Subject: Inline inspection machine for our SMT lines

We build complete board assembly lines for electronics makers. Behind each stencil printer we need an inline machine that measures the printed solder paste in 3D, before parts are placed on bad prints. We expect to take 300 a year and can pay about €32,000 each, optics and computer included.

Boards come from the printer on the left and leave on the right, at the SMEMA height of 900 mm, adjustable by 20 either way, with the usual 14-pin SMEMA signals. The line's fixed rail is at the front. Boards measure 50 x 50 to 510 x 460 mm, are 0.8 to 4 mm thick and weigh up to 3 kg. Only 3 mm along the front and rear edges may be touched. Parts stand up to 40 mm above a board and 35 mm below it.

The optics must see the whole printed area. A 30 mm step from one picture to the next may take 0.2 s, and the optics should return to a spot within 0.01 mm.

The slot in the line is 1150 mm along the flow and 1600 mm deep, not counting the operator's screen and keyboard. Nothing may stand higher than 2400 mm. The floor allows 900 kg. Our fitters push machines into line by hand, without a crane. There is 230 V single phase for 3 kW, and air at 5 to 6 bar. The halls reach 30 °C, and lines run day and night.

The neighbouring machines stand close, so the board openings have to stay open. Even so, a hand put through one must not meet moving machinery: please work to ISO 13857 and ISO 13855.

Operators stand at the front. They need a screen with a VESA 100 mount and a keyboard shelf that bears a leaning hand, 50 N. One person must be able to open the machine from above, and it must stay open by itself.

**Design reasoning**

**What the brief turns into**

The heaviest board puts 15 N on each edge. The hard loads come from moving the optics quickly, and the hard space limit is the 1150 mm slot. At 300 machines a year I plan on laser, brake, saw, mill and lathe, with no moulds or casting patterns.

**Decisions**

1. **The camera moves and the board stands still.** A table that brings every point of a 510 mm board under a fixed camera sweeps 1020 mm. That leaves 65 mm a side in the slot for walls, frame, and entry and exit conveyors. So a gantry carries the head, with strokes of 530 mm in X and 550 mm in Y.

2. **A welded tube frame with grouted rail seats.** A granite base of 1000 x 1250 x 150 mm weighs about 540 kg before it has legs, and the price doesn't allow it. Milling a whole welded frame needs a very large machine. Instead, two milled steel seats, 994 mm long, are levelled on six jack screws each, bolted and bedded in 3 mm of resin.

3. **Three columns under each gantry beam.** Half the bridge's estimated 77 kg is 378 N. In mid-span of an 80 x 80 x 8 tube it gives FL³/48EI = 0.009 mm over the 755 mm between the front and middle columns. With end columns only, the span is 1170 mm and the sag 0.032 mm. The middle column stands 170 mm behind centre, clear of the board opening.

4. **Ball screws of 20 mm lead on X and Y.** At 3000 rpm they give 1 m/s. Y's drive holds it to 0.8 m/s, so that it stands before a hand arrives.
   - Y has a 750 W servo: 2π x 0.9 x 2.4 N m / 0.020 m = 679 N. The moving mass, with screw and rotor counted in, is about 100 kg (estimate), so a 30 mm step takes 2√(0.030/6.8) = 0.13 s.
   - X has 400 W and 359 N for about 32 kg.
   - Z has a 5 mm lead, 100 W and 362 N for about 9 kg. A spring brake keeps the head from falling.

5. **One Y screw, on the left.** A second screw and servo would push the bridge evenly, but the price speaks against them. At peak thrust, with the carriage in the middle, the bridge yaws with 77 kg x 20 m/s² x 0.45 m ≈ 700 N m; at the right end it adds up to 170 N m. Four guide blocks, in pairs 170 mm apart, then take about 2.5 kN each.

6. **Edge belts, with clamping against a fixed top.** The belts are 2.4 mm wide, so that they and their idlers' rims stay wholly under the free edge. Air cylinders lift a blade, belt and board until the board meets steel strips 909 mm above the floor. Every board's top then lies at one height along its edges, whatever its thickness. Clamping from above would move the top by 3.2 mm between the thinnest and thickest boards. At 5 bar each rail has 170 N. The rear rail moves on two screws linked by a toothed belt, so one stepper keeps it parallel.

7. **A light grid behind each opening.** ISO 13857 asks for at least 850 mm behind such an opening, and two tunnels of that length don't fit the slot. A shutter can't close over rails that run out through the wall. So 23 beams look across the conveyor, nine of them through 5.5 mm holes in both rails and their edge guides, and none is blanked at any board width. A broken beam makes the gantry brake and hold still, while the belts run on.

8. **A swinging console.** Three friction pivots carry screen and shelf. Each has a 20 mm pressed pin in a bush 30 mm long, so the bush takes the tilting load and a disc spring only sets the friction.

9. **Heat and air.** Computer and drives sit below the deck behind filtered doors. One fan serves them and three serve the gantry's room. Valves and regulator stay out of the electrical bay.

**How the pieces are made**

- Frame: S235 tube and plate, sawn or laser-cut, and welded; the tubes are then drilled and tapped.
- Bridge: S235, welded first. Its rail and screw seats are milled afterwards, so weld distortion is cut away.
- Cabinet: 1.5 mm DC01, laser-cut, bent and powder coated. Each flange is one brake stroke.
- Carriage, head plate and drive blocks: 6061, milled; bearing caps and idlers turned.
- Conveyor: 6061 bar and plate; rails, edge guides and clamp blades are anodised. Top strips are 304.
- Bought: guides, screws, servos, steppers, cylinders, optics, light grids, controls, feet and castors.

**Cables and hoses**

Gantry leads rise through the deck into a Y chain and an X chain of 77.5 mm radius, then a free loop to Z. A loop on the deck follows the moving rail.

**Assembly and service**

1. Weld and paint the frame; fit feet and castors.
2. Fit the floor, electrical plate, computer, valves and light grids.
3. Set the conveyor bases parallel, ream and dowel them with the deck, and build up the rails.
4. Level and grout the rail seats; fit Y rails, bridge and Y screw. Tighten each nut's flange only when the nut has lined up with its screw.
5. Fit X, the carriage, Z and the head, which is aligned on a bench.
6. Lay chains and hoses, then fit panels, doors, hood, tower and console.
7. Set Y's safely limited speed. Test earthing, stop circuit, light grids and stopping time; calibrate.

Four doors open the electrical bay, and the hood opens the gantry and conveyor.

**Check against the brief**

- Volume and price: not costed; quotes for 300 a year must settle the price before release. The tube frame, grouted seats, single Y screw and tool-free processes serve them.
- Board sizes and thickness: met by rails and clamps. The rails open from 50 to 460 mm, and the clamps have 9 mm of lift. But a bare 0.8 mm board, 460 mm wide, can sag by about 10 mm (FR4, 20 GPa), so the head must refocus as it crosses, which is still to be designed; a centre support would touch more than the edges.
- 3 kg board: to be tested. Each motor gives 0.4 N m / 0.020 m = 20 N, but the belt's grip on its pulley, about 7 N by estimate, is the limit; the drag under 15 N an edge has yet to be set against it.
- Room for parts: met, with 52 mm above the board, head at its lowest, and 60 mm below it. The idlers' rims end 3 mm in from the edge line. With a 3 mm belt they would reach 3.6 mm, and parts underneath would have to start there. The narrower belt costs about 2 N of grip.
- Whole printed area: met; both strokes exceed the board. Once narrowed, the strips cover only the 3 mm edges.
- Touching only the 3 mm edges: met by the belts. Strips, blade lips and idlers' rims reach the full 3 mm, and 4.5 mm screw holes let strips and guides shift by 0.25 mm each. So the guides need dowels, and strips and lips must be narrowed. A stop finger beside the belt would meet the board's right end face 5 to 24 mm in from the front edge, so there is none. The middle board sensor sees the leading end, and the belts' steppers count off the rest of the way. How exactly they halt the board is to be tested; the X stroke has 10 mm to spare at either end.
- 30 mm step in 0.2 s: 0.13 s of motion; settling to be tested.
- Return within 0.01 mm: to be tested, and open. Each kelvin lengthens 650 mm of Y screw by 0.0075 mm, and the encoders sit on the motors. Linear scales or regular re-zeroing on a mark must be added first.
- 900 ± 20 mm and SMEMA signals: met, by the feet and two 14-pin sockets.
- Floor space: met, 1014 x 1430 mm over conveyor ends, knobs and sockets.
- Height: met, 2165 mm, or 2185 mm with the feet fully out.
- Mass: met at the specified 775 kg; the first machine is to be weighed.
- Moving by hand: the feet wind in by 33 mm and leave it on four 300 kg castors. The push is to be tested.
- Supply: met at rated load. Servos, computer, 24 V supplies and screen are rated 1250 + 500 + 480 + 25 = 2255 W, which leaves 745 W for losses. The clamp force holds at 5 bar.
- 30 °C, day and night: to be tested, after sums for the electrical bay's heat and the life of screws, guides and belts.
- Hands in the openings: to be tested, and the tightest point. The lamp ring stays 129 mm away, but the head cover's lower corner comes to about 122 mm with X at its end and Z at its lowest. Braking 100 kg from 1 m/s with 2036 N would take 49 ms, and 15 ms of response make 64 ms. At 2 m/s a hand covers 128 mm in that time, which is too far. So Y is held to 0.8 m/s by its drive's safely limited speed: 39 + 15 = 54 ms, or 108 mm. A 30 mm step peaks at 0.45 m/s and loses nothing. Each machine must prove 61 ms or less before it ships. The belts still run within reach: this stays open until their end idlers have nip guards and it is settled how the grid stops clamps and rear rail.
- VESA 100: met, with four holes on a 100 x 100 mm square.
- 50 N on the shelf: strength met, with about 77 MPa in the first pivot's pin and 39 MPa in the wall bracket, against yields near 300 and 240 MPa; sag at the screen to be tested.
- Opening from above: met. The gas springs hold the hood with about 76 N m against its 53. When shut they give 28 N m, and one person lifts the rest with about 50 N at the handles. The console arm must first be swung 30° aside.

design.py (build123d, millimetres) builds the pieces and their assembly, and ends with product, the parts list, where each made piece names the folder of its shop programs. Part 1 of 6:

FILE: design.py
"""Inline 3D solder paste inspection machine: welded frame, XYZ ball screw gantry with an optical head, edge-belt conveyor, cabinet and console."""

import math
from collections import defaultdict
from contextlib import contextmanager
from functools import cache
from types import SimpleNamespace as Spec

from build123d import *


X, Y, Z = Vector(1, 0, 0), Vector(0, 1, 0), Vector(0, 0, 1)
SIDES = (-1, 1)
CUT = Mode.SUBTRACT
LOW = (Align.CENTER, Align.CENTER, Align.MIN)

# Fasteners: ISO 261 coarse pitches, ISO 273 clearance holes, counterbores for ISO 4762 heads
PITCH = {2.5: 0.45, 3: 0.5, 4: 0.7, 5: 0.8, 6: 1, 8: 1.25, 10: 1.5, 24: 3}
CLEAR = {2.5: 2.9, 3: 3.4, 4: 4.5, 5: 5.5, 6: 6.6, 8: 9, 10: 11}
SERRATED = {4: (4.3, 8, 0.5), 5: (5.3, 10, 0.6)}  # DIN 6798 washers, pressed flat
SINK = {2.5: 5, 3: 6.5, 4: 8, 5: 10, 6: 11, 8: 15}
CLINCH_HOLE = 5.4  # for an M4 self-clinching nut
DOWEL_TIGHT, DOWEL_FREE = -0.02, 0.02  # reamed holes for ISO 2338 dowels
RING_TIGHT, RING_FREE = -0.01, 0.02  # N7 seat of a pressed bearing, G7 seat of a floating one
LEAD_IN = 0.5

# ---- Cabinet
SHEET, TRAY_SHEET = 1.5, 2.5
EDGE_BREAK = 0.3  # on both sides of the cut edges that a hand meets, where a piece is too large to tumble
HALF_W, HALF_D, TOP_Z, SKIRT_Z = 500, 700, 1650, 130
CHAMFER, SLOPE = 35, 100
KNEE_Z = TOP_Z - SLOPE
JAMB_X, JAMB, GAP = 393, 25, 2
PANEL_X = JAMB_X - GAP
SILL_Z, HEADER_Z, WAIST_Z, HOOD_Z = 198, 688, 720, 895
STRIP_TOP = HOOD_Z - GAP
PORT_Y, PORT_Z = (-470, 80), (800, 960)  # the board opening in each side wall
PORT_PLATE_Y, PORT_PLATE_Z = (-490, 100), (723, 1005)
PORT_SCREWS = [(y, z) for y in (-450, 60) for z in (745, 990)]
HATCH_AT, HATCH = (198, 1140), 210
HATCH_SCREWS = [(HATCH_AT[0] + dy, HATCH_AT[1] + dz) for dy in (-95, 95) for dz in (-65, 65)]
VENTS, VENT_D, FAN_HOLES = [(y, 1546) for y in (0, 200, 400)], 100, 105
DOOR_DEPTH, DOOR_PIVOT = 20, (PANEL_X - 20, 10 - HALF_D)
DOOR_VENT_AT, DOOR_VENT_PITCH, DOOR_VENT_D = (196, 300), (50, 35), 20
JAMB_CORNER = (JAMB_X + 2 * SHEET - DOOR_PIVOT[0], DOOR_PIVOT[1] + HALF_D - 2 * SHEET)  # seen from the pivot: an open door rests against it
DOOR_OPEN = 90 - math.degrees(math.atan2(*JAMB_CORNER[::-1]) - math.acos((DOOR_PIVOT[1] + HALF_D + 2 * SHEET) / math.hypot(*JAMB_CORNER)))
DOOR_LATCH_AT, HOOD_LATCH_AT = (45, 403), (-30, 868)  # the key barrels
LATCH_L, LATCH_W, LATCH_PEG, TONGUE_DEPTH = 94, 32, 60, 22
CATCH_SCREWS = [(x, 28 - HALF_D) for x in (-22, 22)]
DOOR_BOLT_AT, DOOR_BOLT_HOLE, DOOR_BOLT_LIFT = (-60, 12 - HALF_D), 8.3, 6  # holds the left door, so that the key locks both
HANDLES, HANDLE = [(x, 954) for x in (-250, 250)], (104, 44)
HANDLE_CUT = (HANDLE[0] - 10, HANDLE[1] - 10)
BADGE_AT, BADGE = (285, 1450), (132, 102)
NAME_AT, NAME_PLATE, NAME_SCREW_PITCH = (-218, 640), (250, 30), 230
NAME_SCREWS = [(NAME_AT[0] + side * NAME_SCREW_PITCH / 2, NAME_AT[1]) for side in SIDES]
CONTROL_Z, ISOLATOR_X, STOP_X, BUTTON_XS = 778, -210, 210, (-42, 0, 42)
WELL, WELL_DEPTH, BUTTON_PLATE = 76, 18, (132, 76)
COLLAR_D, COLLAR_CUP, COLLAR_PCD, COLLAR_RIM = 92, 64, 77, 4
COLLAR_DEPTH = 14  # leaves the stop button's head 12 proud of the rim, for the palm
STRIP_DEPTH, STRIP_LUG_AT, STRIP_LUG = 105, (-605, 870), 20  # the control strip's sides are screwed to the front columns
SOCKETS = {"Mains socket": (250, 25), "SMEMA socket": (-60, 22)}  # x and thread, in the rear sill
SOCKET_Z, SMEMA_PITCH, SOCKET_LEAD_Y = 160, 60, 644
GROMMET_HOLE, CONSOLE_LEAD_Z = 26, 1135
TOWER_AT, TOWER_D, TOWER_H, TOWER_TIER, TOWER_HOLES = (445, -497), 48, 515, 35, 54
FEET, FOOT_D, FOOT_PLATE_T = [(x, y) for x in (-425, 425) for y in (-530, 490)], 140, 25
FOOT_HEX, FOOT_STUD = (38, 57), 103  # the feet set the transport height by 20 either way, and wind in by 33 to set the machine on its castors
CASTOR_AT, CASTOR_HOLES, CASTOR_D, CASTOR_H = (-20, 130), 70, 65, 90  # from the foot, inward

# ---- Hood hinges and gas springs
HINGE_Y, HINGE_Z, HINGE_XS = -250, TOP_Z + 4.5, (-250, 250)
HINGE_HOLES = [(dx, 22) for dx in (-25, 25)]
RIB_X, RIB_T, RIB_DEPTH, HINGE_BAR_T, HINGE_BAR_Y = 346, 4, 45, 5, (HINGE_Y - 46, HINGE_Y - 6)
SPRING_FOOT, SPRING_HEAD, SPRING_LONG, SPRING_STROKE, SPRING_RISE = (-356, 1579), (-672, 1500), 460, 170, 11
SPRING_SHUT = math.dist(SPRING_FOOT, SPRING_HEAD)
ARM_FOOT, ARM_HEAD = (math.dist(p, (HINGE_Y, HINGE_Z)) for p in (SPRING_FOOT, SPRING_HEAD))
HINGE_ANGLES = [math.degrees(math.acos((ARM_FOOT**2 + ARM_HEAD**2 - s**2) / (2 * ARM_FOOT * ARM_HEAD))) for s in (SPRING_SHUT, SPRING_LONG)]
HOOD_OPEN = HINGE_ANGLES[1] - HINGE_ANGLES[0]
SWITCH_AT, SWITCH = (-659, 1080), (22, 26, 40)  # the hood's safety switch and its magnet face each other
SWITCH_SCREWS = [(SWITCH_AT[0], SWITCH_AT[1] + dz) for dz in (-12, 12)]

# ---- Console
PIVOT_1, ARM_ANGLE, LINK_1, LINK_2, LINK_W = Vector(428, -748, 0), -27, 120, 130, 60
ARM_WAY = X.rotate(Axis.Z, ARM_ANGLE)
PIVOT_2, PIVOT_3 = PIVOT_1 + ARM_WAY * LINK_1, PIVOT_1 + ARM_WAY * (LINK_1 + LINK_2)
LUG_Z, LINK_1_Z, LINK_2_Z, HUB_Z, BOSS_Z = (1030, 1048), (1050, 1090), (1092, 1110), (1112, 1127), 1056
SWINGS = ((-65, 32), (-40, 40), (-25, 65))  # the arm swings out straight ahead with the screen still facing front
WAIST, WAIST_DEPTH = (1057, 1081), 4  # the recess round the inner link
LINK_COVER, LINK_COVER_T = (42, 38), 3
LINK_COVER_RELIEF = 0.3  # behind the cover's plate, so that only its key seats, under the screw
BOSS_SCREW_Z, BOSS_SCREW_ANGLES = 1097, (-50, -5)
KING_D, KING_SEAT, KING_HEAD, KING_TIGHT, KING_FREE = 20, HUB_Z[1] - HUB_Z[0], (26, 3), 0.04, 0.03  # a king pin carries each pivot's moment
BUSH, FRICTION_T, THRUST, KING_WASHER_T = (23, 30), 2, (25, 42, 1), 3
DISC, DISC_T, DISC_FREE, DISC_PRESSED = (20.4, 40), 1, 2.3, 0.8  # DIN 2093 C 40: 900 to 1050 N from 0.55 to 1.1 of squeeze
DISC_H = DISC_FREE - DISC_PRESSED
KING_L = FRICTION_T + BUSH[1] + THRUST[2] + DISC_H
STOP_PIN_D, STOP_PIN_R, STOP_PIN_SEAT = 8, 21.5, 13  # two in each pivot
BRACKET_SCREWS = [(PIVOT_1.X + dx, z) for dx in (-17, 17) for z in (1066, 1094)]
TRAY_W, TRAY_Y, TRAY_LIP = 600, (-318, -58), 17  # y from the third pivot
TRAY_SCREWS = [(s * x, y) for s in SIDES for x, y in ((35, -125), (270, -78))]
POST, POST_Y = (40, 20), -38
MONITOR, MONITOR_Z, MONITOR_DEPTH, VESA, VESA_T = (515, 310), 1399, 46, 100, 6

# ---- Frame
TUBE, TUBE_WALL, BEAM_WALL, ROOF_TUBE, ROOF_WALL = 80, 6, 8, 40, 5
FRAME_X, POST_AT_Y, MID_Y = HALF_W - SHEET, 585, 170
POST_AT_X, FRAME_Y = FRAME_X - TUBE / 2, POST_AT_Y + TUBE / 2
INNER_X, INNER_Y = FRAME_X - TUBE, POST_AT_Y - TUBE / 2
FLOOR_Z = SILL_Z - SHEET
BASE_Z, DECK_Z, DECK_T = FLOOR_Z - 60, WAIST_Z - SHEET, 20
BEAM_Z = (975, 1055)
ROOF_Z = TOP_Z - SHEET
PANEL_POST, REAR_POST_X, HINGE_TUBE_Y = 100, 370, HINGE_Y + 22
ROOF_POST_Y = HALF_D - SHEET - PANEL_POST - ROOF_TUBE / 2
LOWER_SCREWS = [(y, z) for y in (-POST_AT_Y, POST_AT_Y) for z in (230, 560)] + [(y, z) for y in (-200, 200) for z in (BASE_Z + 30, DECK_Z - DECK_T - TUBE / 2)]
COLUMN_SCREW_Z, BEAM_SCREW_Z, ROOF_RAIL_SCREWS = 760, sum(BEAM_Z) / 2, (-520, -120, 120, 520)
UPPER_SCREWS = [(y, COLUMN_SCREW_Z) for y in (-POST_AT_Y, MID_Y, POST_AT_Y)] + [(y, BEAM_SCREW_Z) for y in (-POST_AT_Y, POST_AT_Y)] + [(y, ROOF_Z - ROOF_TUBE / 2) for y in ROOF_RAIL_SCREWS]
ROOF_SCREW_YS, ROOF_SCREW_XS = (-560, -300, 300, 560), (-120, 120)
FRONT_SCREW_XS, SILL_SCREW_Y, HEADER_SCREW_Y = (-300, 0, 300), 606, 610
FLOOR_TUBE_X, FLOOR_SCREW_YS = FRAME_X - 20, (-450, -150, 150, 450)
REAR_SCREWS = [(x, z) for x in (-REAR_POST_X, REAR_POST_X) for z in (1100, 1500)]
EARTH_STUD, SUPPLY_EARTH, EARTH_LUG, EARTH_TAB = (150, 588), (205, 575), 18, 11
DOOR_TAB, SILL_TAB, HOOD_TAB = (DOOR_PIVOT[0] - 30, SILL_Z + 110), (100, 650), (EARTH_STUD[0], HINGE_Y - 70)
STRIP_TAB = (-100, -650)
CONSOLE_BOLTS = [(442, y) for y in (-610, -555)]
DECK_HOLES = {"front": (-120, -520), "conveyor": (-130, 420), "rear": (-380, 480)}
DECK_HOLE_D, DECK_SLOT, DECK_SLOT_AT = 60, (66, 44), (369, 95)

# ---- Profile rails and their blocks, in the usual catalogue sizes
RAIL_25 = Spec(w=23, h=22, waist=16.6, m=6, sink=9, top=40, gap=5.5, block=(84, 48), steel=58, holes=(35, 35), tap=6, deep=8)
RAIL_20 = Spec(w=20, h=17.5, waist=14.6, m=5, sink=8.5, top=30, gap=4.6, block=(77.5, 44), steel=50.5, holes=(36, 32), tap=5, deep=6)
RAIL_15 = Spec(w=15, h=15, waist=11, m=4, sink=5.3, top=28, gap=4.3, block=(61.4, 34), steel=39.4, holes=(26, 26), tap=4, deep=5)
RAIL_PITCH = 60
RAIL_PIN, RAIL_PIN_SEAT, BLOCK_PIN, BLOCK_PIN_SEAT = (4, 16), 13, (6, 20), 12  # dowels that a rail or a block is pushed against

# ---- Ball screw drives: z runs along the screw from its shoulder, y up from the seat
LARGE = dict(d=20, journal=15, race=32, pair=18, lock=(24, 10), end=12, cap=(52, 6, 42, 4), nut=(39, 47, 62, 46, 50, 5), nut_angles=(30, 150, 210, 330), tail=(15, 9, 14.3, 1.1), height=44, foot=(6, 26), pin=(6, 12))
SMALL = dict(d=12, journal=10, race=26, pair=16, lock=(18, 8), end=8, cap=(40, 5, 33, 3), nut=(24, 30, 40, 30, 32, 4), nut_angles=(45, 135, 225, 315), coupling=(20, 26), pinch=(2.5, 8, 6.5))
Y_DRIVE = Spec(**LARGE, lead=20, thread=860, stub=22, flange=80, spigot=70, pcd=90, bolt=5, shaft=(19, 35), motor=120, coupling=(40, 42), pinch=(4, 16, 13.5), bore=44, width=80, top=40, sink=0)
X_DRIVE = Spec(**LARGE, lead=20, thread=636, stub=22, flange=60, spigot=50, pcd=70, bolt=5, shaft=(14, 30), motor=105, coupling=(34, 42), pinch=(4, 12, 11), bore=38, width=65, top=32, sink=0)
Z_DRIVE = Spec(**SMALL, lead=5, thread=130, stub=16, tail=None, height=21, foot=(4, 16), pin=(4, 8), flange=40, spigot=30, pcd=46, bolt=4, shaft=(8, 25), motor=130, bore=23, width=45, top=20, sink=0)
WIDTH_DRIVE = Spec(**SMALL, lead=4, thread=562, stub=40, tail=(8, 7, 7.6, 0.9), height=76.5, foot=(6, 22), pin=None, flange=56.4, spigot=38.1, pcd=66.7, bolt=4, shaft=(8, 21), motor=56, bore=36, width=60, top=30, sink=24)
for drive in (Y_DRIVE, X_DRIVE, Z_DRIVE, WIDTH_DRIVE):
    drive.neck = drive.pair + drive.lock[1] + 2  # journal with the lock nut's thread
    drive.joint = drive.neck + drive.stub + 2  # middle of the coupling
    drive.length = drive.joint + 2 + drive.shaft[1]  # shoulder to the motor's flange
    drive.floor = drive.bore / 2 + 1
    drive.feet = [(s * drive.foot[1], -z) for s in SIDES for z in (drive.pair + 14, drive.length - 22)]
    drive.pins = [(s * drive.pin[1], -(drive.pair + drive.length - 8) / 2) for s in SIDES] if drive.pin else []
CAP_GAP = 0.2  # under a cap's flange, so that its pilot clamps the outer rings
NUT_FLOAT = 0.4  # in a ball nut's bore, so that the nut lines up with its screw before its flange is tightened
PILOT, FLANGE_T, STAND_T, STAND_FOOT, STAND_W = 2, 10, 20, 24, 80
STAND_SCREWS, STAND_PINS = ([(side * x, STAND_T / 2) for side in SIDES] for x in (26, 35))
BUFFERS = {"Y": (20, 20, 6), "X": (16, 25, 5), "Z": (12, 20, 4)}  # across, long and stud; at 10 of squeeze, four on Y take 60 J and two on X 18 J
BUFFER_STUD, BUFFER_XS, BUFFER_DROP = 8, (-17, 17), 34

# ---- Gantry, at mid-stroke with the head in focus
Y_STROKE, X_STROKE, Z_RANGE = 550, 530, (-10, 30)
OPTIC_Y = -200
Y_RAIL_X, Y_RAIL_L, SEAT_Z, BRIDGE_Y, Y_BLOCK_PITCH = 450, 840, 1075, 22, 170
FOOT_Z = (SEAT_Z + RAIL_25.top, SEAT_Z + RAIL_25.top + 20)
FOOT_X, FOOT_L, GUSSET_T = (400, 490), 254, 10
BRIDGE = (80, 120)
BRIDGE_FRONT, BRIDGE_BACK, BRIDGE_TOP = BRIDGE_Y - BRIDGE[0] / 2, BRIDGE_Y + BRIDGE[0] / 2, FOOT_Z[1] + BRIDGE[1]
Y_SCREW_Z, RISER_Y, RISER_L, POST_L, NUT_PAD_T = 1165, (-405, 449), 95, 45, 12
RISER_H, RISER_GRIP = Y_SCREW_Z - Y_DRIVE.height - SEAT_Z, 23
RISER_BOLTS, RISER_PINS, POST_PINS = STAND_SCREWS + [(x, RISER_L - 10) for x, _ in STAND_SCREWS], [(0, 10), (0, RISER_L - 10)], [(0, 10), (0, POST_L - 10)]
SEAT_W, SEAT_SPAN, GROUT_T, SEAT_SINK, SHOULDER_H = 80, (RISER_Y[0] - POST_L, RISER_Y[1] + RISER_L), 3, 6.5, 3
SEAT_BOLTS, SEAT_JACKS = ([(side * 18, y) for side in SIDES for y in ys] for ys in (range(-380, 521, 180), (-350, 70, 490)))
FOOT_SINK, FOOT_PINS = 2, [(-(RAIL_25.block[1] + BLOCK_PIN[0]) / 2, side * Y_BLOCK_PITCH / 2) for side in SIDES]
X_FACE, X_RAIL_L, X_RAIL_ZS, X_BLOCK_PITCH = BRIDGE_FRONT - 15, 760, (1130, 1230), 100
X_SEAT_Z, X_SCREW_Y, X_SHOULDER, X_STAND, X_NUT_X = BRIDGE_TOP + 12, 7, 267, -365, (-70, -30)
X_SCREW_Z = X_SEAT_Z + X_DRIVE.height
X_NUT_SCREWS, X_NUT_PINS = [(x, z) for x in (-60, -40) for z in (1302, 1328)], [(sum(X_NUT_X) / 2, z) for z in (1284, 1315)]
X_BLOCK_PINS = [(side * 60, X_RAIL_ZS[0] + (RAIL_20.block[1] + BLOCK_PIN[0]) / 2) for side in SIDES]
X_CABLE_HOLE, BUSH_HOLE = (330, 1190), 14
CARRIAGE_Y, CARRIAGE_Z, CARRIAGE_W, CHANNEL = (X_FACE - RAIL_20.top - 30, X_FACE - RAIL_20.top), (1057, 1345), 180, (50, 14)
Z_RAIL_X, Z_RAIL_L, Z_RAIL_MID, Z_BLOCK_ZS, Z_SHOULDER, Z_NUT_Z = 50, 210, 1183, (1120, 1220), 1270, (1170, 1200)
Z_SCREW_Y = CARRIAGE_Y[0] + CHANNEL[1] - Z_DRIVE.height
Z_PLATE_Y = (CARRIAGE_Y[0] - RAIL_15.top - 10, CARRIAGE_Y[0] - RAIL_15.top)
Z_NUT_SCREWS, Z_NUT_PINS = [(x, z) for x in (-18, 18) for z in (1176, 1194)], [(x, sum(Z_NUT_Z) / 2) for x in (-18, 18)]
Z_RAIL_PINS = [(side * (Z_RAIL_X + (RAIL_15.w + RAIL_PIN[0]) / 2), Z_RAIL_MID + end * 90) for side in SIDES for end in SIDES]
Z_STOP_T, Z_STOP_SCREWS, Z_BUFFERS = 8, [(x, sum(CARRIAGE_Y) / 2) for x in (-42, 42)], [(x, -114) for x in (-Z_RAIL_X, Z_RAIL_X)]
TOP_STOP, TOP_STOP_X, TOP_STOP_Z, TOP_BUFFER_OUT = (36, 27, 22), 62, 1303, 20.5  # its buffer meets the upper block 2 past the stroke
TOP_STOP_SCREWS = [(side * 12, TOP_STOP_Z + TOP_STOP[2] / 2) for side in SIDES]
SENSOR = (30, 12, 10)  # at each end of a stroke, a guide block's steel covers the first 6 of one
SENSOR_GAP = 1  # to the side of that block
SENSOR_OFF = SENSOR_GAP + SENSOR[1] / 2
Y_SENSORS = [(RAIL_25.block[1] / 2 + SENSOR_OFF - Y_RAIL_X, y) for y in (-376, -340, 420)]
X_SENSORS = [(x, X_RAIL_ZS[0] + RAIL_20.block[1] / 2 + SENSOR_OFF) for x in (-349, -315, 349)]
Z_SENSORS = [(Z_RAIL_X + RAIL_15.block[1] / 2 + SENSOR_OFF, z) for z in (1081, 1279)]

# ---- Cable chains
CHAIN_R, CHAIN_END, CHAIN_SCREW, CHAIN_SPARE = 77.5, (30, 78, 18), 34, 20
Y_CHAIN_X, Y_CHAIN_Y, Y_CHAIN_Z = 366, 150, 940  # at the end of the stroke the bend stays 17 clear of the rear tie
X_CHAIN_X, X_CHAIN_Y, X_CHAIN_Z = 35, 110, 1271
TROUGH_SCREW_Z, Y_HANGER_SCREWS = 905, [(Y_CHAIN_X + dx, 1165) for dx in (-20, 20)]
X_TRAY_SCREWS, X_ARM_SCREWS = [(x, 1220) for x in (-250, 0, 250)], [(x, 1333) for x in (35, 70)]

# ---- Conveyor: a rail has x along the flow and y inward from the board's edge
PASS_Z, FIXED_RAIL_Y, WIDTHS, EDGE = 900, 270 - HALF_D, (50, 460), 3
BOARD_PLAY, WIDTH_OVER = 0.4, 2  # between the guides; travel beyond each end
MOVING_RAIL_Y = FIXED_RAIL_Y + WIDTHS[1] + BOARD_PLAY
BELT_Y, BELT_T, IDLER_R, IDLER_BORE, PULLEY_R = (0, 2.4), 1, 11, 16 + RING_TIGHT, 19  # the belt runs along the guide; it and its idlers' rims stay under the board's edge strip
CONVEYOR_L, RAIL_Y, RAIL_TOP, GUIDE = 1014, (-15, -5), PASS_Z - BELT_T, (15, 10)
FOCUS_Z = RAIL_TOP + GUIDE[1]  # top of a clamped board
GROOVE, GROOVE_RIM, IDLER_HUB, IDLER_SPAN, PULLEY_HUB, PULLEY_SCREW = BELT_Y[1] + 0.2, 0.7, 10, (-1.8, 5.2), (8, 8.5), 5.5  # along a wheel's axis, from the belt's middle
IDLER_Z, PULLEY_AT = PASS_Z - BELT_T - IDLER_R, (370, 820)
BELT_TAKE_UP = 5  # each way: the motor is drawn down its slots until the belt is stretched by 1%
IDLERS = [(s * 495, IDLER_Z) for s in SIDES] + [(PULLEY_AT[0] + s * (PULLEY_R + BELT_T + IDLER_R), IDLER_Z - 2 * IDLER_R - BELT_T) for s in SIDES]
WIDTH_X, WIDTH_RAIL_Y, WIDTH_RAIL_L, WIDTH_SHOULDER, BASE_Y = 305, -150, 500, 110, (-490, 210)
BASE_TOP = DECK_Z + 20
BASE_SCREWS, BASE_PINS = [(dx, y) for dx in (-21, 21) for y in (-410, 90)], [(-21, y) for y in (-380, 60)]
WIDTH_RAIL_PINS = [(-(RAIL_15.w + RAIL_PIN[0]) / 2, WIDTH_RAIL_Y + end * 210) for end in SIDES]
WIDTH_Z, BAR_Z, SEAT_Y, SEAT_TOP = BASE_TOP + WIDTH_DRIVE.height, (BASE_TOP + RAIL_15.top, BASE_TOP + RAIL_15.top + 12), (RAIL_Y[0] - 25, RAIL_Y[0]), 850
SEAT_MID, SEAT_BOLT_X, BAR_Y, BAR_SINK = sum(SEAT_Y) / 2, 28, (-50, 20), 6.3
SEAT_SCREWS = [(dx, z) for dx in (-18, 18) for z in (788, 842)]
HOME_SENSOR = (RAIL_15.block[1] / 2 + SENSOR_OFF, 50)
CYLINDER, CYLINDER_HOLES, CYLINDER_Y, CLAMP_XS = (29, 45), 18, 7, (-210, 210)
ROD_TOP = BAR_Z[1] + CYLINDER[1] + 4.5
CLAMP_LIFT = FOCUS_Z - PASS_Z  # with no board; the cylinders have 1 to spare
BLADE_L, BLADE_Y, BLADE_LIP_Y, BLADE_Z, BLADE_LUG = 506, (RAIL_Y[1] + 0.5, -1.1), (0.1, EDGE), (850, 880, RAIL_TOP - CLAMP_LIFT - 1), (20, 8)
BLADE_GUIDES, GUIDE_SCREW, SLOT_PLAY = [(side * 235, 868) for side in SIDES], (8, 4), 0.1  # two shoulder screws in the rail guide the blade
STRIP_L, STRIP_XS, GUIDE_XS = 560, range(-240, 241, 80), (-450, -350, 350, 450)
BELT_BAR, BELT_BAR_X, BELT_BAR_PITCH = (220, 10), 368, 180  # one at each end; between them the belt runs on the blade
BELT_BAR_SCREWS = [(side * BELT_BAR_X + end * BELT_BAR_PITCH / 2, RAIL_TOP - BELT_BAR[1] / 2) for side in SIDES for end in SIDES]
EYES = [(x, 11) for x in (-440, 110, 440)]  # from the middle one, the belts count a board's way to its place
EYE_LEADS = [(x - math.copysign(28, x), y) for x, y in EYES]
NEMA17 = Spec(side=42.3, length=48, holes=31, pilot=22, shaft=(5, 24), sink=3.5)
MOTOR_SLOTS = [(SINK[3], NEMA17.sink), (CLEAR[3], RAIL_Y[1] - RAIL_Y[0])]  # width and depth, for the heads and shanks of a belt motor's screws
LINK_PULLEY_R, LINK_BELT_Y = 12.5, 150  # GT2, 40 teeth
TENSIONER_Z, TENSIONER_SET, TENSIONER_HUB = WIDTH_Z - 35, 6, 11
TENSIONER_FACE = LINK_BELT_Y + TENSIONER_HUB / 2
TENSIONER_SCREWS = [(x, TENSIONER_FACE + 20) for x in (-15, 15)]
BOARD, BOARD_KG, BOARD_RUN = (510, WIDTHS[1], 1.6), 3, 770

# ---- A light grid behind each board opening: its beams cross the conveyor through holes in both rails, so none is blanked at any width
GRID_AT, GRID_TILT = (483, PASS_Z + 3.5), 7  # the beam through the edge guides; the row leans out over the end idlers, away from the head
GRID_BEAMS, GRID_ABOVE, GRID_IN_RAIL = 23, 6, 8  # in all, above the edge guides, and through the rails
GRID_PITCH, GRID_LENS, GRID_HOLE = 10, 4, 5.5
GRID_BAR, GRID_FOOT, GRID_FOOT_T, GRID_PEG, GRID_SOCKET = (13, GRID_BEAMS * GRID_PITCH, 30), (32, 30), 4, (3, 4), (8, 10)
GRID_SCREWS, GRID_PEGS = ([(-19, y) for y in (-half, half)] for half in (70, 80))  # from a bar's middle: outward, and along it
GRID_ROW = [Vector(GRID_AT[0], 0, GRID_AT[1]) + Z.rotate(Axis.Y, GRID_TILT) * GRID_PITCH * (GRID_ABOVE - k) for k in range(GRID_BEAMS)]  # from the top down
GUIDE_BEAMS, RAIL_BEAMS = ([(side * p.X, p.Z) for side in SIDES for p in row] for row in ([GRID_ROW[GRID_ABOVE]], GRID_ROW[GRID_ABOVE + 1:][:GRID_IN_RAIL]))
GRID_ENDS = {"Grid receiver": (-INNER_Y, Y), "Grid sender": (MID_Y - TUBE / 2, -Y)}  # on the front column and on the middle one

# ---- Optical head
HEAD_Y, HEAD_Z, HEAD_W = (Z_PLATE_Y[0] - 12, Z_PLATE_Y[0]), (1005, 1335), 250
HEAD_SCREWS = [(s * x, z) for s in SIDES for x, z in ((56, 1165), (50, 1248))]
HEAD_PINS = [(x, 1145) for x in (-22, 22)]
WORKING_DISTANCE = 130
LENS_Z, LENS_D, LENS_NECK, CLAMP_Z, CLAMP_X = (FOCUS_Z + WORKING_DISTANCE, 1250), 64, 44, (1175, 1205), 30
CLAMP_SCREWS = [(x, sum(CLAMP_Z) / 2) for x in (-15, 15)]
CAMERA = (60, 55)
CAMERA_SCREWS = [(x, z) for x in (-20, 20) for z in (1272, 1296)]
TILT, PROJECTOR_AT, PROJECTOR = 25, 202.5, (44, 65)
PROJECTOR_SCREWS, PROJECTOR_PINS = [(a, b) for a in (-14, 14) for b in (-22, 22)], [(0, -12), (0, 12)]
LAMP_D, LAMP_WALL, LAMP_TOP, LAMP_EYE, LAMP_POST = 190, 4, 8, 124, 20
LAMP_SCREWS, LAMP_BOARD, LAMP_BOARD_R, DIFFUSER = [(x, sum(HEAD_Y) / 2 - OPTIC_Y) for x in (-45, 45)], (180, 126), 85, (181, 100, 2)
PCB_T, TRIGGER_AT, TRIGGER, STANDOFF = 1.6, (92, 1265), (60, 100), 8
LAMP_Z = (HEAD_Z[0] - LAMP_TOP - PCB_T - LAMP_POST - DIFFUSER[2], HEAD_Z[0])
TRIGGER_HOLES = [(a, b) for a in (-25, 25) for b in (-45, 45)]
COVER_FRONT, COVER_Z, COVER_SCREW_ZS, HEAD_FAN_AT = OPTIC_Y - 60, (1045, 1340), (1090, 1320), (-80, -205)

# ---- Electrical plate: x, width, height, depth
PLATE_Y, PLATE_X, PLATE_TOP, DIN_Z = 302.5, 400, 590, 280
PAN_TOP = FLOOR_Z + TRAY_SHEET
PLATE_SCREWS = [(x, PLATE_Y - 40) for x in (-350, -120, 120, 350)]
DIN_SCREW_XS = (-340, 105, 370)
MOUNTED = {"Z servo drive": ([340], 50, 160, 130), "X servo drive": ([275], 50, 160, 130), "Power supply": ([190, 120], 50, 160, 115), "Stepper driver": ([40, -10, -60], 34, 160, 76), "Y servo drive": ([-330], 65, 160, 160)}
MOUNTED_Z, EAR = 470, 14
CLIPPED = {"Breaker": ([330], 36, 85, 70), "Mains filter": ([265], 50, 90, 80), "Terminal row": ([170], 100, 80, 50), "Contactor": ([70, 10], 55, 80, 85), "Safety relay": ([-68], 96, 100, 110), "Bus IO": ([-222], 200, 100, 68)}
COMPUTER, COMPUTER_AT, FLOOR_FAN_AT = (430, 450, 177), (60, -250), (-250, 130)
COMPUTER_SCREWS = [(x, y) for x in (-227, 227) for y in (-180, 180)]

# ---- Air, kept out of the electrical bay: the valves stand on the deck, the regulator behind a window in the rear left corner
VALVES, VALVE_Y = {"Valve block": ([150], 70, 160, 60), "Dump valve": ([250], 50, 100, 70)}, 420
AIR_SET, AIR_SET_AT, AIR_SET_AXIS, DRAIN_HOLE = (44, 160, 53), (-432, 850), 28, 8
AIR_SET_SCREWS = [(AIR_SET_AT[0], AIR_SET_AT[1] + side * (AIR_SET[1] + EAR) / 2) for side in SIDES]


# ---------------------------------------------------------------- features, used inside a BuildPart
def plane(point, way, across=None):
    return Plane(origin=Vector(point), z_dir=way, x_dir=across or (Y if abs(way.X) > 0.9 else X))


def facing(point, way, across=None):
    return plane(point, way, across).location


def on_x(x, spots):
    return [Vector(x, y, z) for y, z in spots]


def on_y(y, spots):
    return [Vector(x, y, z) for x, z in spots]


def on_z(z, spots):
    return [Vector(x, y, z) for x, y in spots]


def front(y):
    """Sketch plane with x and z as its axes; its normal points to the front."""
    return Plane.XZ.offset(-y)


def both(half):
    return -half, half


def about(middle, size):
    return middle - size / 2, middle + size / 2


def grid(middle, pitch):
    return [(a, b) for a in about(middle[0], pitch[0]) for b in about(middle[1], pitch[1])]


def ring(d, angles=(45, 135, 225, 315), middle=(0, 0)):
    return [(middle[0] + d / 2 * math.cos(math.radians(a)), middle[1] + d / 2 * math.sin(math.radians(a))) for a in angles]


def block(xs, ys, zs, mode=Mode.ADD):
    with Locations((min(xs), min(ys), min(zs))):
        Box(*(max(span) - min(span) for span in (xs, ys, zs)), align=(Align.MIN,) * 3, mode=mode)


def pad(base, spots, size, r, depth, mode=Mode.ADD):
    """Rounded rectangles, raised along the plane's normal (sunk, if depth is negative)."""
    with BuildSketch(base) as shape:
        with Locations(*spots):
            RectangleRounded(*size, r) if r else Rectangle(*size)
    extrude(shape.sketch, depth, dir=base.z_dir, mode=mode)


def prism(base, corners, depth, mode=Mode.ADD):
    """A polygon raised along the plane's normal; a corner's third number is its radius."""
    with BuildSketch(base) as shape:
        Polygon(*[c[:2] for c in corners], align=None)
        for u, v, r in (c for c in corners if len(c) == 3):
            fillet(shape.vertices().sort_by_distance((u, v, 0))[0], r)
    extrude(shape.sketch, depth, dir=base.z_dir, mode=mode)


def boss(points, way, d, length, mode=Mode.ADD):
    with Locations(*[facing(p, way) for p in points]):
        Cylinder(d / 2, length, align=LOW, mode=mode)


def hexagon(flats, zs):
    with BuildSketch(Plane.XY.offset(min(zs))) as shape:
        RegularPolygon(flats / 2, 6, major_radius=False)
    extrude(shape.sketch, max(zs) - min(zs))


def turned(profile, mode=Mode.ADD):
    """A profile of (radius, z) revolved about z."""
    with BuildSketch(Plane.XZ) as shape:
        Polygon(*profile, align=None)
    revolve(shape.sketch, Axis.Z, mode=mode)


def drill(points, face, d, depth):
    """Holes into the face that looks along `face`."""
    boss(points, -face, d, depth, CUT)


def tap(points, face, m, depth):
    """Blind threads, with the tap drill's run-out below them."""
    drill(points, face, m, depth)
    drill(points, face, m - PITCH[m], depth + 3 * PITCH[m])


def counterbore(points, face, m, sink, depth):
    drill(points, face, CLEAR[m], depth)
    drill(points, face, SINK[m], sink)


def bore(point, face, d, depth):
    """A seat with a lead-in chamfer."""
    drill([point], face, d, depth)
    with Locations(facing(point, -face)):
        Cone(d / 2 + LEAD_IN, d / 2, LEAD_IN, align=LOW, mode=CUT)


def tube(base, size, wall, length):
    pad(base, [(0, 0)], size, 1.5 * wall, length)
    pad(base, [(0, 0)], (size[0] - 2 * wall, size[1] - 2 * wall), 0.5 * wall, length, CUT)


def bent(base, path, length, t=SHEET):
    """A bent section: the sheet lies left of the path, with an inner radius of one thickness."""
    line = [Vector(*p) for p in path]
    ways = [(b - a).normalized() for a, b in zip(line, line[1:])]
    lefts = [Vector(-w.Y, w.X) for w in ways]
    back = [p + (m + n) * (t / (1 + m.dot(n))) for p, m, n in zip(line, [lefts[0], *lefts], [*lefts, lefts[-1]])]
    radii = [(2 * t, t) if a.cross(b).Z > 0 else (t, 2 * t) for a, b in zip(ways, ways[1:])]
    sides = [[(p.X, p.Y, *([radii[k - 1][s]] if 0 < k < len(line) - 1 else [])) for k, p in enumerate(side)] for s, side in enumerate((line, back))]
    prism(base, sides[0] + sides[1][::-1], length)


def flange(start, end, inward, up, depth, t=SHEET, relief=False):
    """A right-angle flange on the outer edge from start to end; inward lies along the sheet, up along the flange."""
    base = Plane(origin=start, x_dir=-inward, z_dir=up.cross(inward))
    length = (Vector(end) - Vector(start)).dot(base.z_dir)
    if relief:
        prism(base.offset(-math.copysign(t, length)), [(1, -1), (1, 2 * t), (-3 * t, 2 * t), (-3 * t, -1)], length + math.copysign(2 * t, length), CUT)
    bent(base, [(-4 * t, 0), (0, 0), (0, depth)], length, t)


def pan(xs, zs, y, depths, t=SHEET):
    """An upright panel at y with flanges toward the back: left, right, bottom, top."""
    (x0, x1), (z0, z1), clear = xs, zs, 2 * t + 0.5
    block((x0 + clear, x1 - clear), (y, y + t), (z0 + clear, z1 - clear))
    for x, inward, depth in ((x0, X, depths[0]), (x1, -X, depths[1])):
        flange((x, y, z0 + clear), (x, y, z1 - clear), inward, Y, depth, t)
    for z, inward, depth in ((z0, Z, depths[2]), (z1, -Z, depths[3])):
        flange((x0 + clear, y, z), (x1 - clear, y, z), inward, Y, depth, t)


# ---------------------------------------------------------------- standard parts
def shank(m, length, top=0):
    tip = min(0.12 * m, 0.6)
    return [(0, -length), (m / 2 - tip, -length), (m / 2, tip - length), (m / 2, top)]


def key_socket(flats, top, depth):
    with BuildSketch(Plane.XY.offset(top)) as shape:
        RegularPolygon(flats / 2, 6, major_radius=False)
    extrude(shape.sketch, -depth, mode=CUT)


@cache
def make_cap_screw(m, length):  # ISO 4762
    head, key = {2.5: (4.5, 2), 3: (5.5, 2.5), 4: (7, 3), 5: (8.5, 4), 6: (10, 5), 8: (13, 6)}[m]
    with BuildPart() as screw:
        turned([*shank(m, length), (head / 2, 0), (head / 2, 0.9 * m), (0.45 * head, m), (0, m)])
        key_socket(key, m, 0.55 * m)
    return screw.part


@cache
def make_button_screw(m, length):  # ISO 7380
    head, key, high = {3: (5.7, 2, 1.65), 4: (7.6, 2.5, 2.2), 5: (9.5, 3, 2.75), 6: (10.5, 4, 3.3), 8: (14, 5, 4.4)}[m]
    with BuildPart() as screw:
        turned([*shank(m, length), (head / 2, 0), (head / 2, 0.15 * high), (0.43 * head, 0.5 * high), (0.25 * head, high), (0, high)])
        key_socket(key, high, 0.6 * high)
    return screw.part


@cache
def make_set_screw(m, length):  # ISO 4026
    with BuildPart() as screw:
        turned([*shank(m, length), (0, 0)])
        key_socket(m / 2, 0, m / 2)
    return screw.part


@cache
def make_dowel(d, length):  # ISO 2338
    with BuildPart() as pin:
        Cylinder(d / 2, length, align=LOW)
        chamfer(pin.edges().filter_by(GeomType.CIRCLE), d / 10)
    return pin.part


def hex_nut(m, flats, high):
    with BuildPart() as nut:
        hexagon(flats, (0, high))
        turned([(m / 2, 0), (flats / 2 - 0.1, 0), (0.6 * flats, 0.06 * flats), (0.6 * flats, high - 0.06 * flats), (flats / 2 - 0.1, high), (m / 2, high)], Mode.INTERSECT)
    return nut.part


def washer(inner, outer, high):
    with BuildPart() as disc:
        turned([(inner / 2, 0), (outer / 2, 0), (outer / 2, high), (inner / 2, high)])
    return disc.part


def make_nut_m4():  # ISO 4032
    return hex_nut(4, 7, 3.2)


def make_nut_m5():  # ISO 4032
    return hex_nut(5, 8, 4.7)


def make_nut_m6():  # ISO 4032
    return hex_nut(6, 10, 5.2)


def make_nut_m24():  # ISO 4032
    return hex_nut(24, 36, 21.5)


def standoff(m, flats, length, stud):
    with BuildPart() as post:
        hexagon(flats, (0, length))
        boss([(0, 0, 0)], -Z, m, stud)
        drill([(0, 0, length)], Z, m, stud + m - 3)
    return post.part


def make_clinch_nut():
    with BuildPart() as nut:
        turned([(2, -0.9), (CLINCH_HOLE / 2, -0.9), (CLINCH_HOLE / 2, 0), (3.95, 0), (3.95, 2), (2, 2)])
    return nut.part


# ---------------------------------------------------------------- cabinet
def shell_plan(side):
    """A side shell's outer face seen from above, from one jamb round to the other."""
    half = [(JAMB_X, JAMB - HALF_D), (JAMB_X, -HALF_D), (HALF_W - CHAMFER, -HALF_D), (HALF_W, CHAMFER - HALF_D)]
    return [(side * x, side * y) for x, y in half + [(x, -y) for x, y in half[::-1]]]


def make_lower_shell():
    with BuildPart() as shell:
        bent(Plane.XY.offset(SKIRT_Z), shell_plan(1), WAIST_Z - 0.5 - SKIRT_Z)
        drill(on_x(HALF_W, LOWER_SCREWS), X, 5, SHEET)
    return shell.part


def make_corner_plate():  # closes the electrical bay's floor in a lower shell's corner
    face, slant = HALF_D - SHEET, CHAMFER - SHEET * (1 - math.tan(math.radians(22.5)))
    with BuildPart() as plate:
        prism(Plane.XY.offset(-SHEET / 2), [(JAMB_X + SHEET, FRAME_Y + 1), (FRAME_X, FRAME_Y + 1), (FRAME_X, face - slant, 3), (FRAME_X - slant, face, 3), (JAMB_X + SHEET, face, 3)], SHEET)
        drill([(-AIR_SET_AT[0], FRAME_Y + AIR_SET_AXIS, SHEET / 2)], Z, DRAIN_HOLE, SHEET)
    return plate.part


def upper_shell(side):
    low, high, bend = KNEE_Z - 1, ROOF_Z - 0.2, 2 * SHEET * math.tan(math.radians(22.5))
    corner, wall, slant = low + CHAMFER - 4, Plane.YZ.offset(side * HALF_W), CHAMFER * math.sqrt(2)
    with BuildPart() as shell:
        bent(Plane.XY.offset(WAIST_Z), shell_plan(side), high - WAIST_Z)
        reach, eaves = HALF_D - CHAMFER - bend - 2, corner + 5
        for end in SIDES:  # the chamfers and the wall run on up under the roof's slopes
            way = Vector(side, -end, 0).normalized()
            facet = Plane(origin=(side * (HALF_W - CHAMFER), end * HALF_D, 0), x_dir=way, z_dir=way.cross(Z))
            prism(facet.offset(-side * end), [(-SLOPE, low), (bend + 2, low), (slant - bend - 2, corner), (slant - bend - 2, high), (-SLOPE, high)], side * end * SLOPE, CUT)
            prism(wall, [(end * y, z) for y, z in ((reach, corner), (HALF_D, corner), (HALF_D, high), (reach - high + eaves, high), (reach, eaves))], -side * CHAMFER, CUT)
        pad(wall, [(sum(PORT_Y) / 2, sum(PORT_Z) / 2)], (PORT_Y[1] - PORT_Y[0] + 10, PORT_Z[1] - PORT_Z[0] + 10), 8, -side * SHEET, CUT)
        pad(wall, [HATCH_AT], (170, 150), 8, -side * SHEET, CUT)
        drill(on_x(side * HALF_W, UPPER_SCREWS + PORT_SCREWS[1::2]), X * side, 5, SHEET)
        drill(on_x(side * HALF_W, HATCH_SCREWS + PORT_SCREWS[::2]), X * side, CLINCH_HOLE, SHEET)
        if side > 0:
            drill(on_x(HALF_W, VENTS), X, VENT_D, SHEET)
            drill(on_x(HALF_W, [p for vent in VENTS for p in grid(vent, (FAN_HOLES,) * 2)]), X, CLEAR[4], SHEET)
            drill(on_y(-HALF_D, BRACKET_SCREWS), -Y, 8, SHEET)
            drill([(PIVOT_1.X, -HALF_D, CONSOLE_LEAD_Z)], -Y, GROMMET_HOLE, SHEET)  # for the console's cables
        else:
            pad(front(HALF_D), [AIR_SET_AT], (AIR_SET[0] + 4, AIR_SET[1] + 2 * EAR + 4), 3, SHEET, CUT)  # the air regulator's window
    return shell.part


def make_left_shell():
    return upper_shell(-1)


def make_right_shell():
    return upper_shell(1)


def make_port_plate():
    (y0, y1), (z0, z1) = PORT_PLATE_Y, PORT_PLATE_Z
    with BuildPart() as plate:
        prism(Plane.YZ, [(y0, z0, 3), (y1, z0, 3), (y1, z1, 30), (y0, z1, 30)], SHEET)
        pad(Plane.YZ, [(sum(PORT_Y) / 2, sum(PORT_Z) / 2)], (PORT_Y[1] - PORT_Y[0], PORT_Z[1] - PORT_Z[0]), 5, SHEET, CUT)
        drill(on_x(SHEET, PORT_SCREWS), X, 5, SHEET)
    return plate.part


def make_hatch():
    with BuildPart() as plate:
        pad(Plane.YZ, [HATCH_AT], (HATCH, HATCH), 5, SHEET)
        drill(on_x(SHEET, HATCH_SCREWS), X, CLEAR[4], SHEET)
    return plate.part


def roof_screws():
    return [(s * (FRAME_X - ROOF_TUBE / 2), y) for s in SIDES for y in ROOF_SCREW_YS] + [(x, y) for x in ROOF_SCREW_XS for y in (HINGE_TUBE_Y, ROOF_POST_Y)]


def hinge_screws(leaf):
    return [(x + dx, HINGE_Y + leaf * dy) for x in HINGE_XS for dx, dy in HINGE_HOLES]


def make_roof():
    with BuildPart() as roof:
        bent(Plane.YZ.offset(-HALF_W), [(HALF_D - 1, KNEE_Z + 1), (HALF_D - SLOPE, TOP_Z), (SLOPE - HALF_D, TOP_Z), (1 - HALF_D, KNEE_Z + 1)], 2 * HALF_W)
        for end in SIDES:  # corners follow the chamfers
            slope = Plane(origin=(0, end * HALF_D, KNEE_Z), x_dir=X * -end, z_dir=Vector(0, end, 1))
            for side in SIDES:
                prism(slope.offset(1), [(side * (HALF_W - CHAMFER), 0), (side * HALF_W, 0), (side * HALF_W, CHAMFER * math.sqrt(2))], -4, CUT)
        block(both(JAMB_X), (-HALF_D, HINGE_Y + 1), (KNEE_Z - 5, TOP_Z), CUT)
        drill(on_z(TOP_Z, roof_screws() + [(TOWER_AT[0] + TOWER_HOLES / 2, TOWER_AT[1])]), Z, 5, SHEET)
        drill(on_z(TOP_Z, hinge_screws(1)), Z, 6, SHEET)
        drill([(TOWER_AT[0] - TOWER_HOLES / 2, TOWER_AT[1], TOP_Z)], Z, CLINCH_HOLE, SHEET)
        drill([(*TOWER_AT, TOP_Z)], Z, 14, SHEET)
    return roof.part


def tongue_slot(z, ahead, behind):
    """With so much play ahead of the latch's tongue and behind it."""
    wide = ahead + 3 + behind
    pad(Plane.XY.offset(z), [(HOOD_LATCH_AT[0] + 26, TONGUE_DEPTH - ahead + wide / 2 - HALF_D)], (76, wide), 1, SHEET, CUT)


def latch_holes(at, way):
    drill([(at[0], -HALF_D, at[1])], -Y, 22.3, SHEET)
    drill([Vector(at[0], -HALF_D, at[1]) + way * LATCH_PEG], -Y, 6.2, SHEET)

def make_hood():
    with BuildPart() as hood:
        bent(Plane.YZ.offset(-PANEL_X), [(HINGE_Y - 1, TOP_Z), (SLOPE - HALF_D, TOP_Z), (-HALF_D, KNEE_Z), (-HALF_D, HOOD_Z + 30)], 2 * PANEL_X)
        prism(front(-HALF_D), [(-PANEL_X, HOOD_Z, 20), (PANEL_X, HOOD_Z, 20), (PANEL_X, HOOD_Z + 30), (-PANEL_X, HOOD_Z + 30)], -SHEET)
        flange((28 - PANEL_X, -HALF_D, HOOD_Z), (PANEL_X - 28, -HALF_D, HOOD_Z), Z, Y, 38, relief=True)
        for side in SIDES:
            flange((side * PANEL_X, -HALF_D, HOOD_Z + 28), (side * PANEL_X, -HALF_D, KNEE_Z - 15), X * -side, Y, 20, relief=True)
        pad(front(-HALF_D), HANDLES, HANDLE_CUT, 3, -SHEET, CUT)
        tongue_slot(HOOD_Z, 2, 1)
        drill(on_z(TOP_Z, hinge_screws(-1)), Z, CLEAR[5], SHEET)
    return hood.part


def make_hood_rib():
    y, z, rise = SHEET - HALF_D, TOP_Z - SHEET, SHEET * math.tan(math.radians(22.5))
    with BuildPart() as rib:
        prism(Plane.YZ, [(y, HOOD_Z + 25), (y, KNEE_Z - rise, 3), (SLOPE - HALF_D + rise, z, 3), (HINGE_BAR_Y[1], z), (HINGE_BAR_Y[1], z - 15, 3), (-420, z - RIB_DEPTH, 20), (-580, z - RIB_DEPTH, 20),
                         (y + RIB_DEPTH, KNEE_Z - 20, 20), (y + RIB_DEPTH, 1040, 20), (y + 15, HOOD_Z + 25, 3)], RIB_T)
        drill(on_x(RIB_T, [SPRING_HEAD]), X, 6.5, RIB_T)
        drill(on_x(RIB_T, SWITCH_SCREWS), X, 4, RIB_T)
    return rib.part


def make_hinge_bar():
    with BuildPart() as bar:
        block(both(RIB_X), HINGE_BAR_Y, (ROOF_Z - HINGE_BAR_T, ROOF_Z))
        drill(on_z(ROOF_Z, hinge_screws(-1)), Z, 5, HINGE_BAR_T)
    return bar.part


def hinge_leaf(leaf, knuckles):
    with BuildPart() as part:
        block(both(40), (leaf * 5, leaf * 32), (-4.5, -2))
        for xs in knuckles:
            boss([(xs[0], 0, 0)], X, 8.8, xs[1] - xs[0])
            block(xs, (0, leaf * 6), (-4.5, -2))
        boss([(-40, 0, 0)], X, 4 if leaf > 0 else 4.1, 80, Mode.ADD if leaf > 0 else CUT)
        drill(on_z(-2, [(dx, leaf * dy) for dx, dy in HINGE_HOLES]), Z, CLEAR[5], 2.5)
    return part.part


def make_hinge_fixed_leaf():
    return hinge_leaf(1, [(-40, -24.1), (-7.9, 7.9), (24.1, 40)])


def make_hinge_moving_leaf():
    return hinge_leaf(-1, [(-24, -8), (8, 24)])


def make_ball_stud():
    with BuildPart() as stud:
        hexagon(8, (0, 4))
        boss([(0, 0, -12.5)], Z, 6, 12.5)
        boss([(0, 0, 0)], Z, 5.4, SPRING_RISE)
        with Locations((0, 0, SPRING_RISE)):
            Sphere(5)
    return stud.part


def ball_socket(way):
    boss([(0, 0, SPRING_RISE - 3)], Z, 16, 10)
    boss([(way * 6, 0, SPRING_RISE)], X * way, 10, 14)
    with Locations((0, 0, SPRING_RISE)):
        Sphere(5.1, mode=CUT)


def make_gas_spring_tube():
    with BuildPart() as part:
        ball_socket(1)
        boss([(20, 0, SPRING_RISE)], X, 18, SPRING_LONG / 2 - 10)
        boss([(SPRING_LONG / 2, 0, SPRING_RISE)], -X, 15.2, SPRING_STROKE + 8, CUT)
        boss([(SPRING_LONG / 2, 0, SPRING_RISE)], X, 8.1, 10, CUT)
    return part.part


def make_gas_spring_rod():
    with BuildPart() as part:
        ball_socket(-1)
        boss([(-20, 0, SPRING_RISE)], -X, 8, SPRING_LONG / 2 - 20)
        boss([(-SPRING_LONG / 2, 0, SPRING_RISE)], -X, 15, 8)
    return part.part


def make_pocket_handle():
    with BuildPart() as handle:
        pad(Plane.XY, [(0, 0)], HANDLE, 6, 3)
        fillet(handle.edges().group_by(Axis.Z)[-1], 1.5)
        pad(Plane.XY, [(0, 0)], (HANDLE_CUT[0] - 0.4, HANDLE_CUT[1] - 0.4), 3, -22)
        pad(Plane.XY.offset(3), [(0, -2)], (HANDLE_CUT[0] - 5, HANDLE_CUT[1] - 9), 3, -23, CUT)
        pad(Plane.XY.offset(-1), [(0, 0)], (HANDLE_CUT[0] - 5, HANDLE_CUT[1] - 4.4), 2, -19, CUT)
        for side in SIDES:  # barbs behind the sheet
            edge = side * (HANDLE_CUT[0] / 2 - 0.3)
            prism(Plane.XZ.offset(-8), [(edge, -SHEET - 0.05), (edge + side * 0.7, -SHEET - 0.05), (edge, -7)], 16)
    return handle.part


def make_badge():
    with BuildPart() as badge:
        pad(Plane.XY, [(0, 0)], BADGE, 5, 3)
    return badge.part


def make_name_plate():
    with BuildPart() as plate:
        pad(Plane.XY, [(0, 0)], NAME_PLATE, 3, SHEET)
        drill(on_z(SHEET, [(x, 0) for x in both(NAME_SCREW_PITCH / 2)]), Z, CLEAR[4], SHEET)
    return plate.part


def make_control_strip():
    with BuildPart() as strip:
        pan(both(PANEL_X), (WAIST_Z, STRIP_TOP), -HALF_D, (STRIP_DEPTH, STRIP_DEPTH, STRIP_DEPTH, 38))
        drill(on_x(PANEL_X, [STRIP_LUG_AT]), X, 6.5, 2 * PANEL_X)
        pad(front(-HALF_D), [(ISOLATOR_X, CONTROL_Z)], (WELL, WELL), 1, -SHEET, CUT)
        drill(on_y(-HALF_D, [(x, CONTROL_Z) for x in BUTTON_XS]), -Y, 16.2, SHEET)
        drill([(STOP_X, -HALF_D, CONTROL_Z)], -Y, COLLAR_CUP + 0.5, SHEET)
        drill(on_y(-HALF_D, ring(COLLAR_PCD, (0, 90, 180, 270), (STOP_X, CONTROL_Z))), -Y, CLEAR[4], SHEET)
        latch_holes(HOOD_LATCH_AT, X)
        tongue_slot(STRIP_TOP - SHEET, 0.5, 5.5)  # its edge backs the tongue when the locked hood is pulled
        drill(on_z(WAIST_Z + SHEET, [(x, -HEADER_SCREW_Y) for x in FRONT_SCREW_XS]), Z, 6.5, SHEET)
    return strip.part


def make_isolator_well():
    half = WELL / 2 + SHEET
    with BuildPart() as well:  # a hat section, spot welded behind the strip
        bent(Plane.XZ.offset(-half - 3), [(half + 18, 0), (half - SHEET, 0), (half - SHEET, -WELL_DEPTH), (SHEET - half, -WELL_DEPTH), (SHEET - half, 0), (-half - 18, 0)], 2 * half + 6)
        drill([(0, 0, -WELL_DEPTH)], Z, 22.3, SHEET)
    return well.part


def panel_neck(d, length):
    boss([(0, 0, 0)], -Z, d, length)


def make_isolator_plate():
    with BuildPart() as plate:
        pad(Plane.XY, [(0, 0)], (64, 64), 4, 6)
        panel_neck(22, 16)
        drill([(0, 0, 6)], Z, 8.1, 22)
        drill(on_z(6, grid((0, 0), (50, 50))), Z, 6.5, 3)
        boss(on_z(3, grid((0, 0), (50, 50))), Z, 5, 2)  # the heads of its cover's screws
    return plate.part


def make_isolator_knob():
    with BuildPart() as knob:
        turned([(0, -12), (4, -12), (4, 6.05), (29, 6.05), (29, 13), (26, 16), (0, 16)])
        pad(Plane.XY.offset(16), [(0, -2)], (11, 52), 4, 16)
    return knob.part


def contact_block(size, d, zs, socket):
    """Switch contacts that clip on the end of a threaded neck."""
    with BuildPart() as part:
        pad(Plane.XY.offset(zs[0]), [(0, 0)], size, 2, zs[1] - zs[0])
        drill([(0, 0, zs[0])], Z, d, socket)
        drill(on_z(zs[1], grid((0, 0), (size[0] / 2, size[1] * 0.6))), -Z, 6, 3)
    return part.part


def make_isolator_contacts():
    return contact_block((52, 52), 22, (-11, -62), 5)


def make_panel_nut_m22():
    return hex_nut(22, 27, 5)


def make_panel_nut_m16():
    return hex_nut(16, 19, 4)


def make_button_plate():
    with BuildPart() as plate:
        pad(Plane.XY, [(0, 0)], BUTTON_PLATE, 3, SHEET)
        drill(on_z(SHEET, [(x, 0) for x in BUTTON_XS]), Z, 16.2, SHEET)
    return plate.part


def make_button_body():
    with BuildPart() as body:
        pad(Plane.XY, [(0, 0)], (27, 22), 1.5, 7)
        pad(Plane.XY.offset(7), [(0, 0)], (20.2, 15.2), 1, -4, CUT)
        panel_neck(16, 14)
        panel_neck(14, 32)
    return body.part


def make_button_lens():
    with BuildPart() as lens:
        pad(Plane.XY.offset(3), [(0, 0)], (20, 15), 1, 6)
    return lens.part


def make_key_selector():
    with BuildPart() as knob:
        boss([(0, 0, 3)], Z, 14, 7)
        block(both(1), both(4.5), (7, 10), CUT)
    return knob.part


def make_stop_collar():
    rim, cup, low = COLLAR_D / 2, COLLAR_CUP / 2, -COLLAR_DEPTH
    with BuildPart() as collar:
        turned([(11.2, low - 3), (cup - 1, low - 3), (cup, low - 2), (cup, 0), (rim, 0), (rim, COLLAR_RIM - 1), (rim - 1, COLLAR_RIM), (cup - 2, COLLAR_RIM), (cup - 3, COLLAR_RIM - 1), (cup - 3, low), (11.2, low)])
        drill(on_z(COLLAR_RIM, ring(COLLAR_PCD, (0, 90, 180, 270))), Z, CLEAR[4], COLLAR_RIM)
    return collar.part


def make_stop_body():
    with BuildPart() as body:  # with its yellow legend ring
        turned([(0, -16), (11, -16), (11, 0), (28, 0), (28, 2), (14.5, 2), (14.5, 11), (7.1, 11), (7.1, 4), (0, 4)])
    return body.part


def make_stop_mushroom():
    with BuildPart() as head:
        turned([(0, 4), (7, 4), (7, 17), (15, 19), (16, 21), (16, 30), (0, 30)])
        fillet(head.edges().group_by(Axis.Z)[-1], 4)
    return head.part


def make_stop_contacts():
    return contact_block((30, 38), 22, (-11, -47), 5)


def make_latch_body():
    middle = [((LATCH_L - LATCH_W) / 2, 0)]
    with BuildPart() as body:
        pad(Plane.XY, middle, (LATCH_L, LATCH_W), LATCH_W / 2 - 0.5, 4)
        chamfer(body.edges().group_by(Axis.Z)[-1], 1)
        pad(Plane.XY.offset(4), [(42, 0)], (58, 20), 7, -1.5, CUT)  # the lever lies flush in its pocket
        pad(Plane.XY.offset(2.5), [(40, 0)], (50, 16), 5, 1.5)
        panel_neck(22, TONGUE_DEPTH - 0.1)
        boss([(LATCH_PEG, 0, 0)], -Z, 6, 5)
        drill([(0, 0, 4)], Z, 12.1, 30)
        drill([(0, 0, 4)], Z, 18.1, 3)
        prism(Plane.XY.offset(-10), [(-1.5, -1.5), (8, -1.5), (8, 3), (3, 8), (-1.5, 8)], -4, CUT)  # a quarter turn between stops
    return body.part


def make_latch_barrel():
    with BuildPart() as barrel:
        turned([(0, -TONGUE_DEPTH), (6, -TONGUE_DEPTH), (6, 1.05), (9, 1.05), (9, 4), (0, 4)])
        block(both(4), both(4), (-TONGUE_DEPTH - 2.8, -TONGUE_DEPTH))
        block(both(1.5), (0, 7.6), (-13.8, -10.2))
        block(both(4.5), both(1), (0, 4), CUT)
        drill([(0, 0, -TONGUE_DEPTH - 2.8)], -Z, 4, 9)
    return barrel.part


def make_latch_tongue():
    with BuildPart() as tongue:
        pad(Plane.XY.offset(-TONGUE_DEPTH), [(0, 25)], (18, 68), 6, -3)
        block(both(4.05), both(4.05), (-TONGUE_DEPTH - 2.8, -TONGUE_DEPTH), CUT)
        drill([(0, 0, -TONGUE_DEPTH)], Z, CLEAR[4], 3)
    return tongue.part


def make_hood_bumper():
    with BuildPart() as foot:
        Cylinder(8, GAP, align=LOW)
    return foot.part


def pivot_holes(z, d, sides=SIDES):
    drill(on_z(z, [(s * DOOR_PIVOT[0], DOOR_PIVOT[1]) for s in sides]), Z, d, SHEET)


def socket_spots():
    """The connectors in the rear sill, with x as in the cabinet; the sill is made facing the front, with x reversed."""
    return [(name, x + k * SMEMA_PITCH, d) for name, (x, d) in SOCKETS.items() for k in range(2 if name == "SMEMA socket" else 1)]


def sill(rear):
    with BuildPart() as part:
        bent(Plane.YZ.offset(-PANEL_X), [(10 - SILL_SCREW_Y, SILL_Z), (-HALF_D, SILL_Z), (-HALF_D, SKIRT_Z), (18 - HALF_D, SKIRT_Z)], 2 * PANEL_X)
        pivot_holes(SILL_Z, 5)
        drill(on_z(SILL_Z, [(x, -SILL_SCREW_Y) for x in FRONT_SCREW_XS]), Z, 6.5, SHEET)
        drill(on_z(SILL_Z, CATCH_SCREWS), Z, CLINCH_HOLE, SHEET)
        drill([(*DOOR_BOLT_AT, SILL_Z)], Z, 7.5, SHEET)
        for _, x, d in socket_spots() if rear else []:
            drill([(-x, -HALF_D, SOCKET_Z)], -Y, d + 0.3, SHEET)
            drill([(-x, -SOCKET_LEAD_Y, SILL_Z)], Z, GROMMET_HOLE, SHEET)
    return part.part


def make_front_sill():
    return sill(False)


def make_rear_sill():
    return sill(True)


def make_header():
    with BuildPart() as header:
        bent(Plane.YZ.offset(-PANEL_X), [(15 - HEADER_SCREW_Y, WAIST_Z), (-HALF_D, WAIST_Z), (-HALF_D, HEADER_Z), (20 - HALF_D, HEADER_Z)], 2 * PANEL_X)
        pivot_holes(HEADER_Z + SHEET, 5)
        drill(on_z(WAIST_Z, [(x, -HEADER_SCREW_Y) for x in FRONT_SCREW_XS]), Z, 6.5, SHEET)
    return header.part
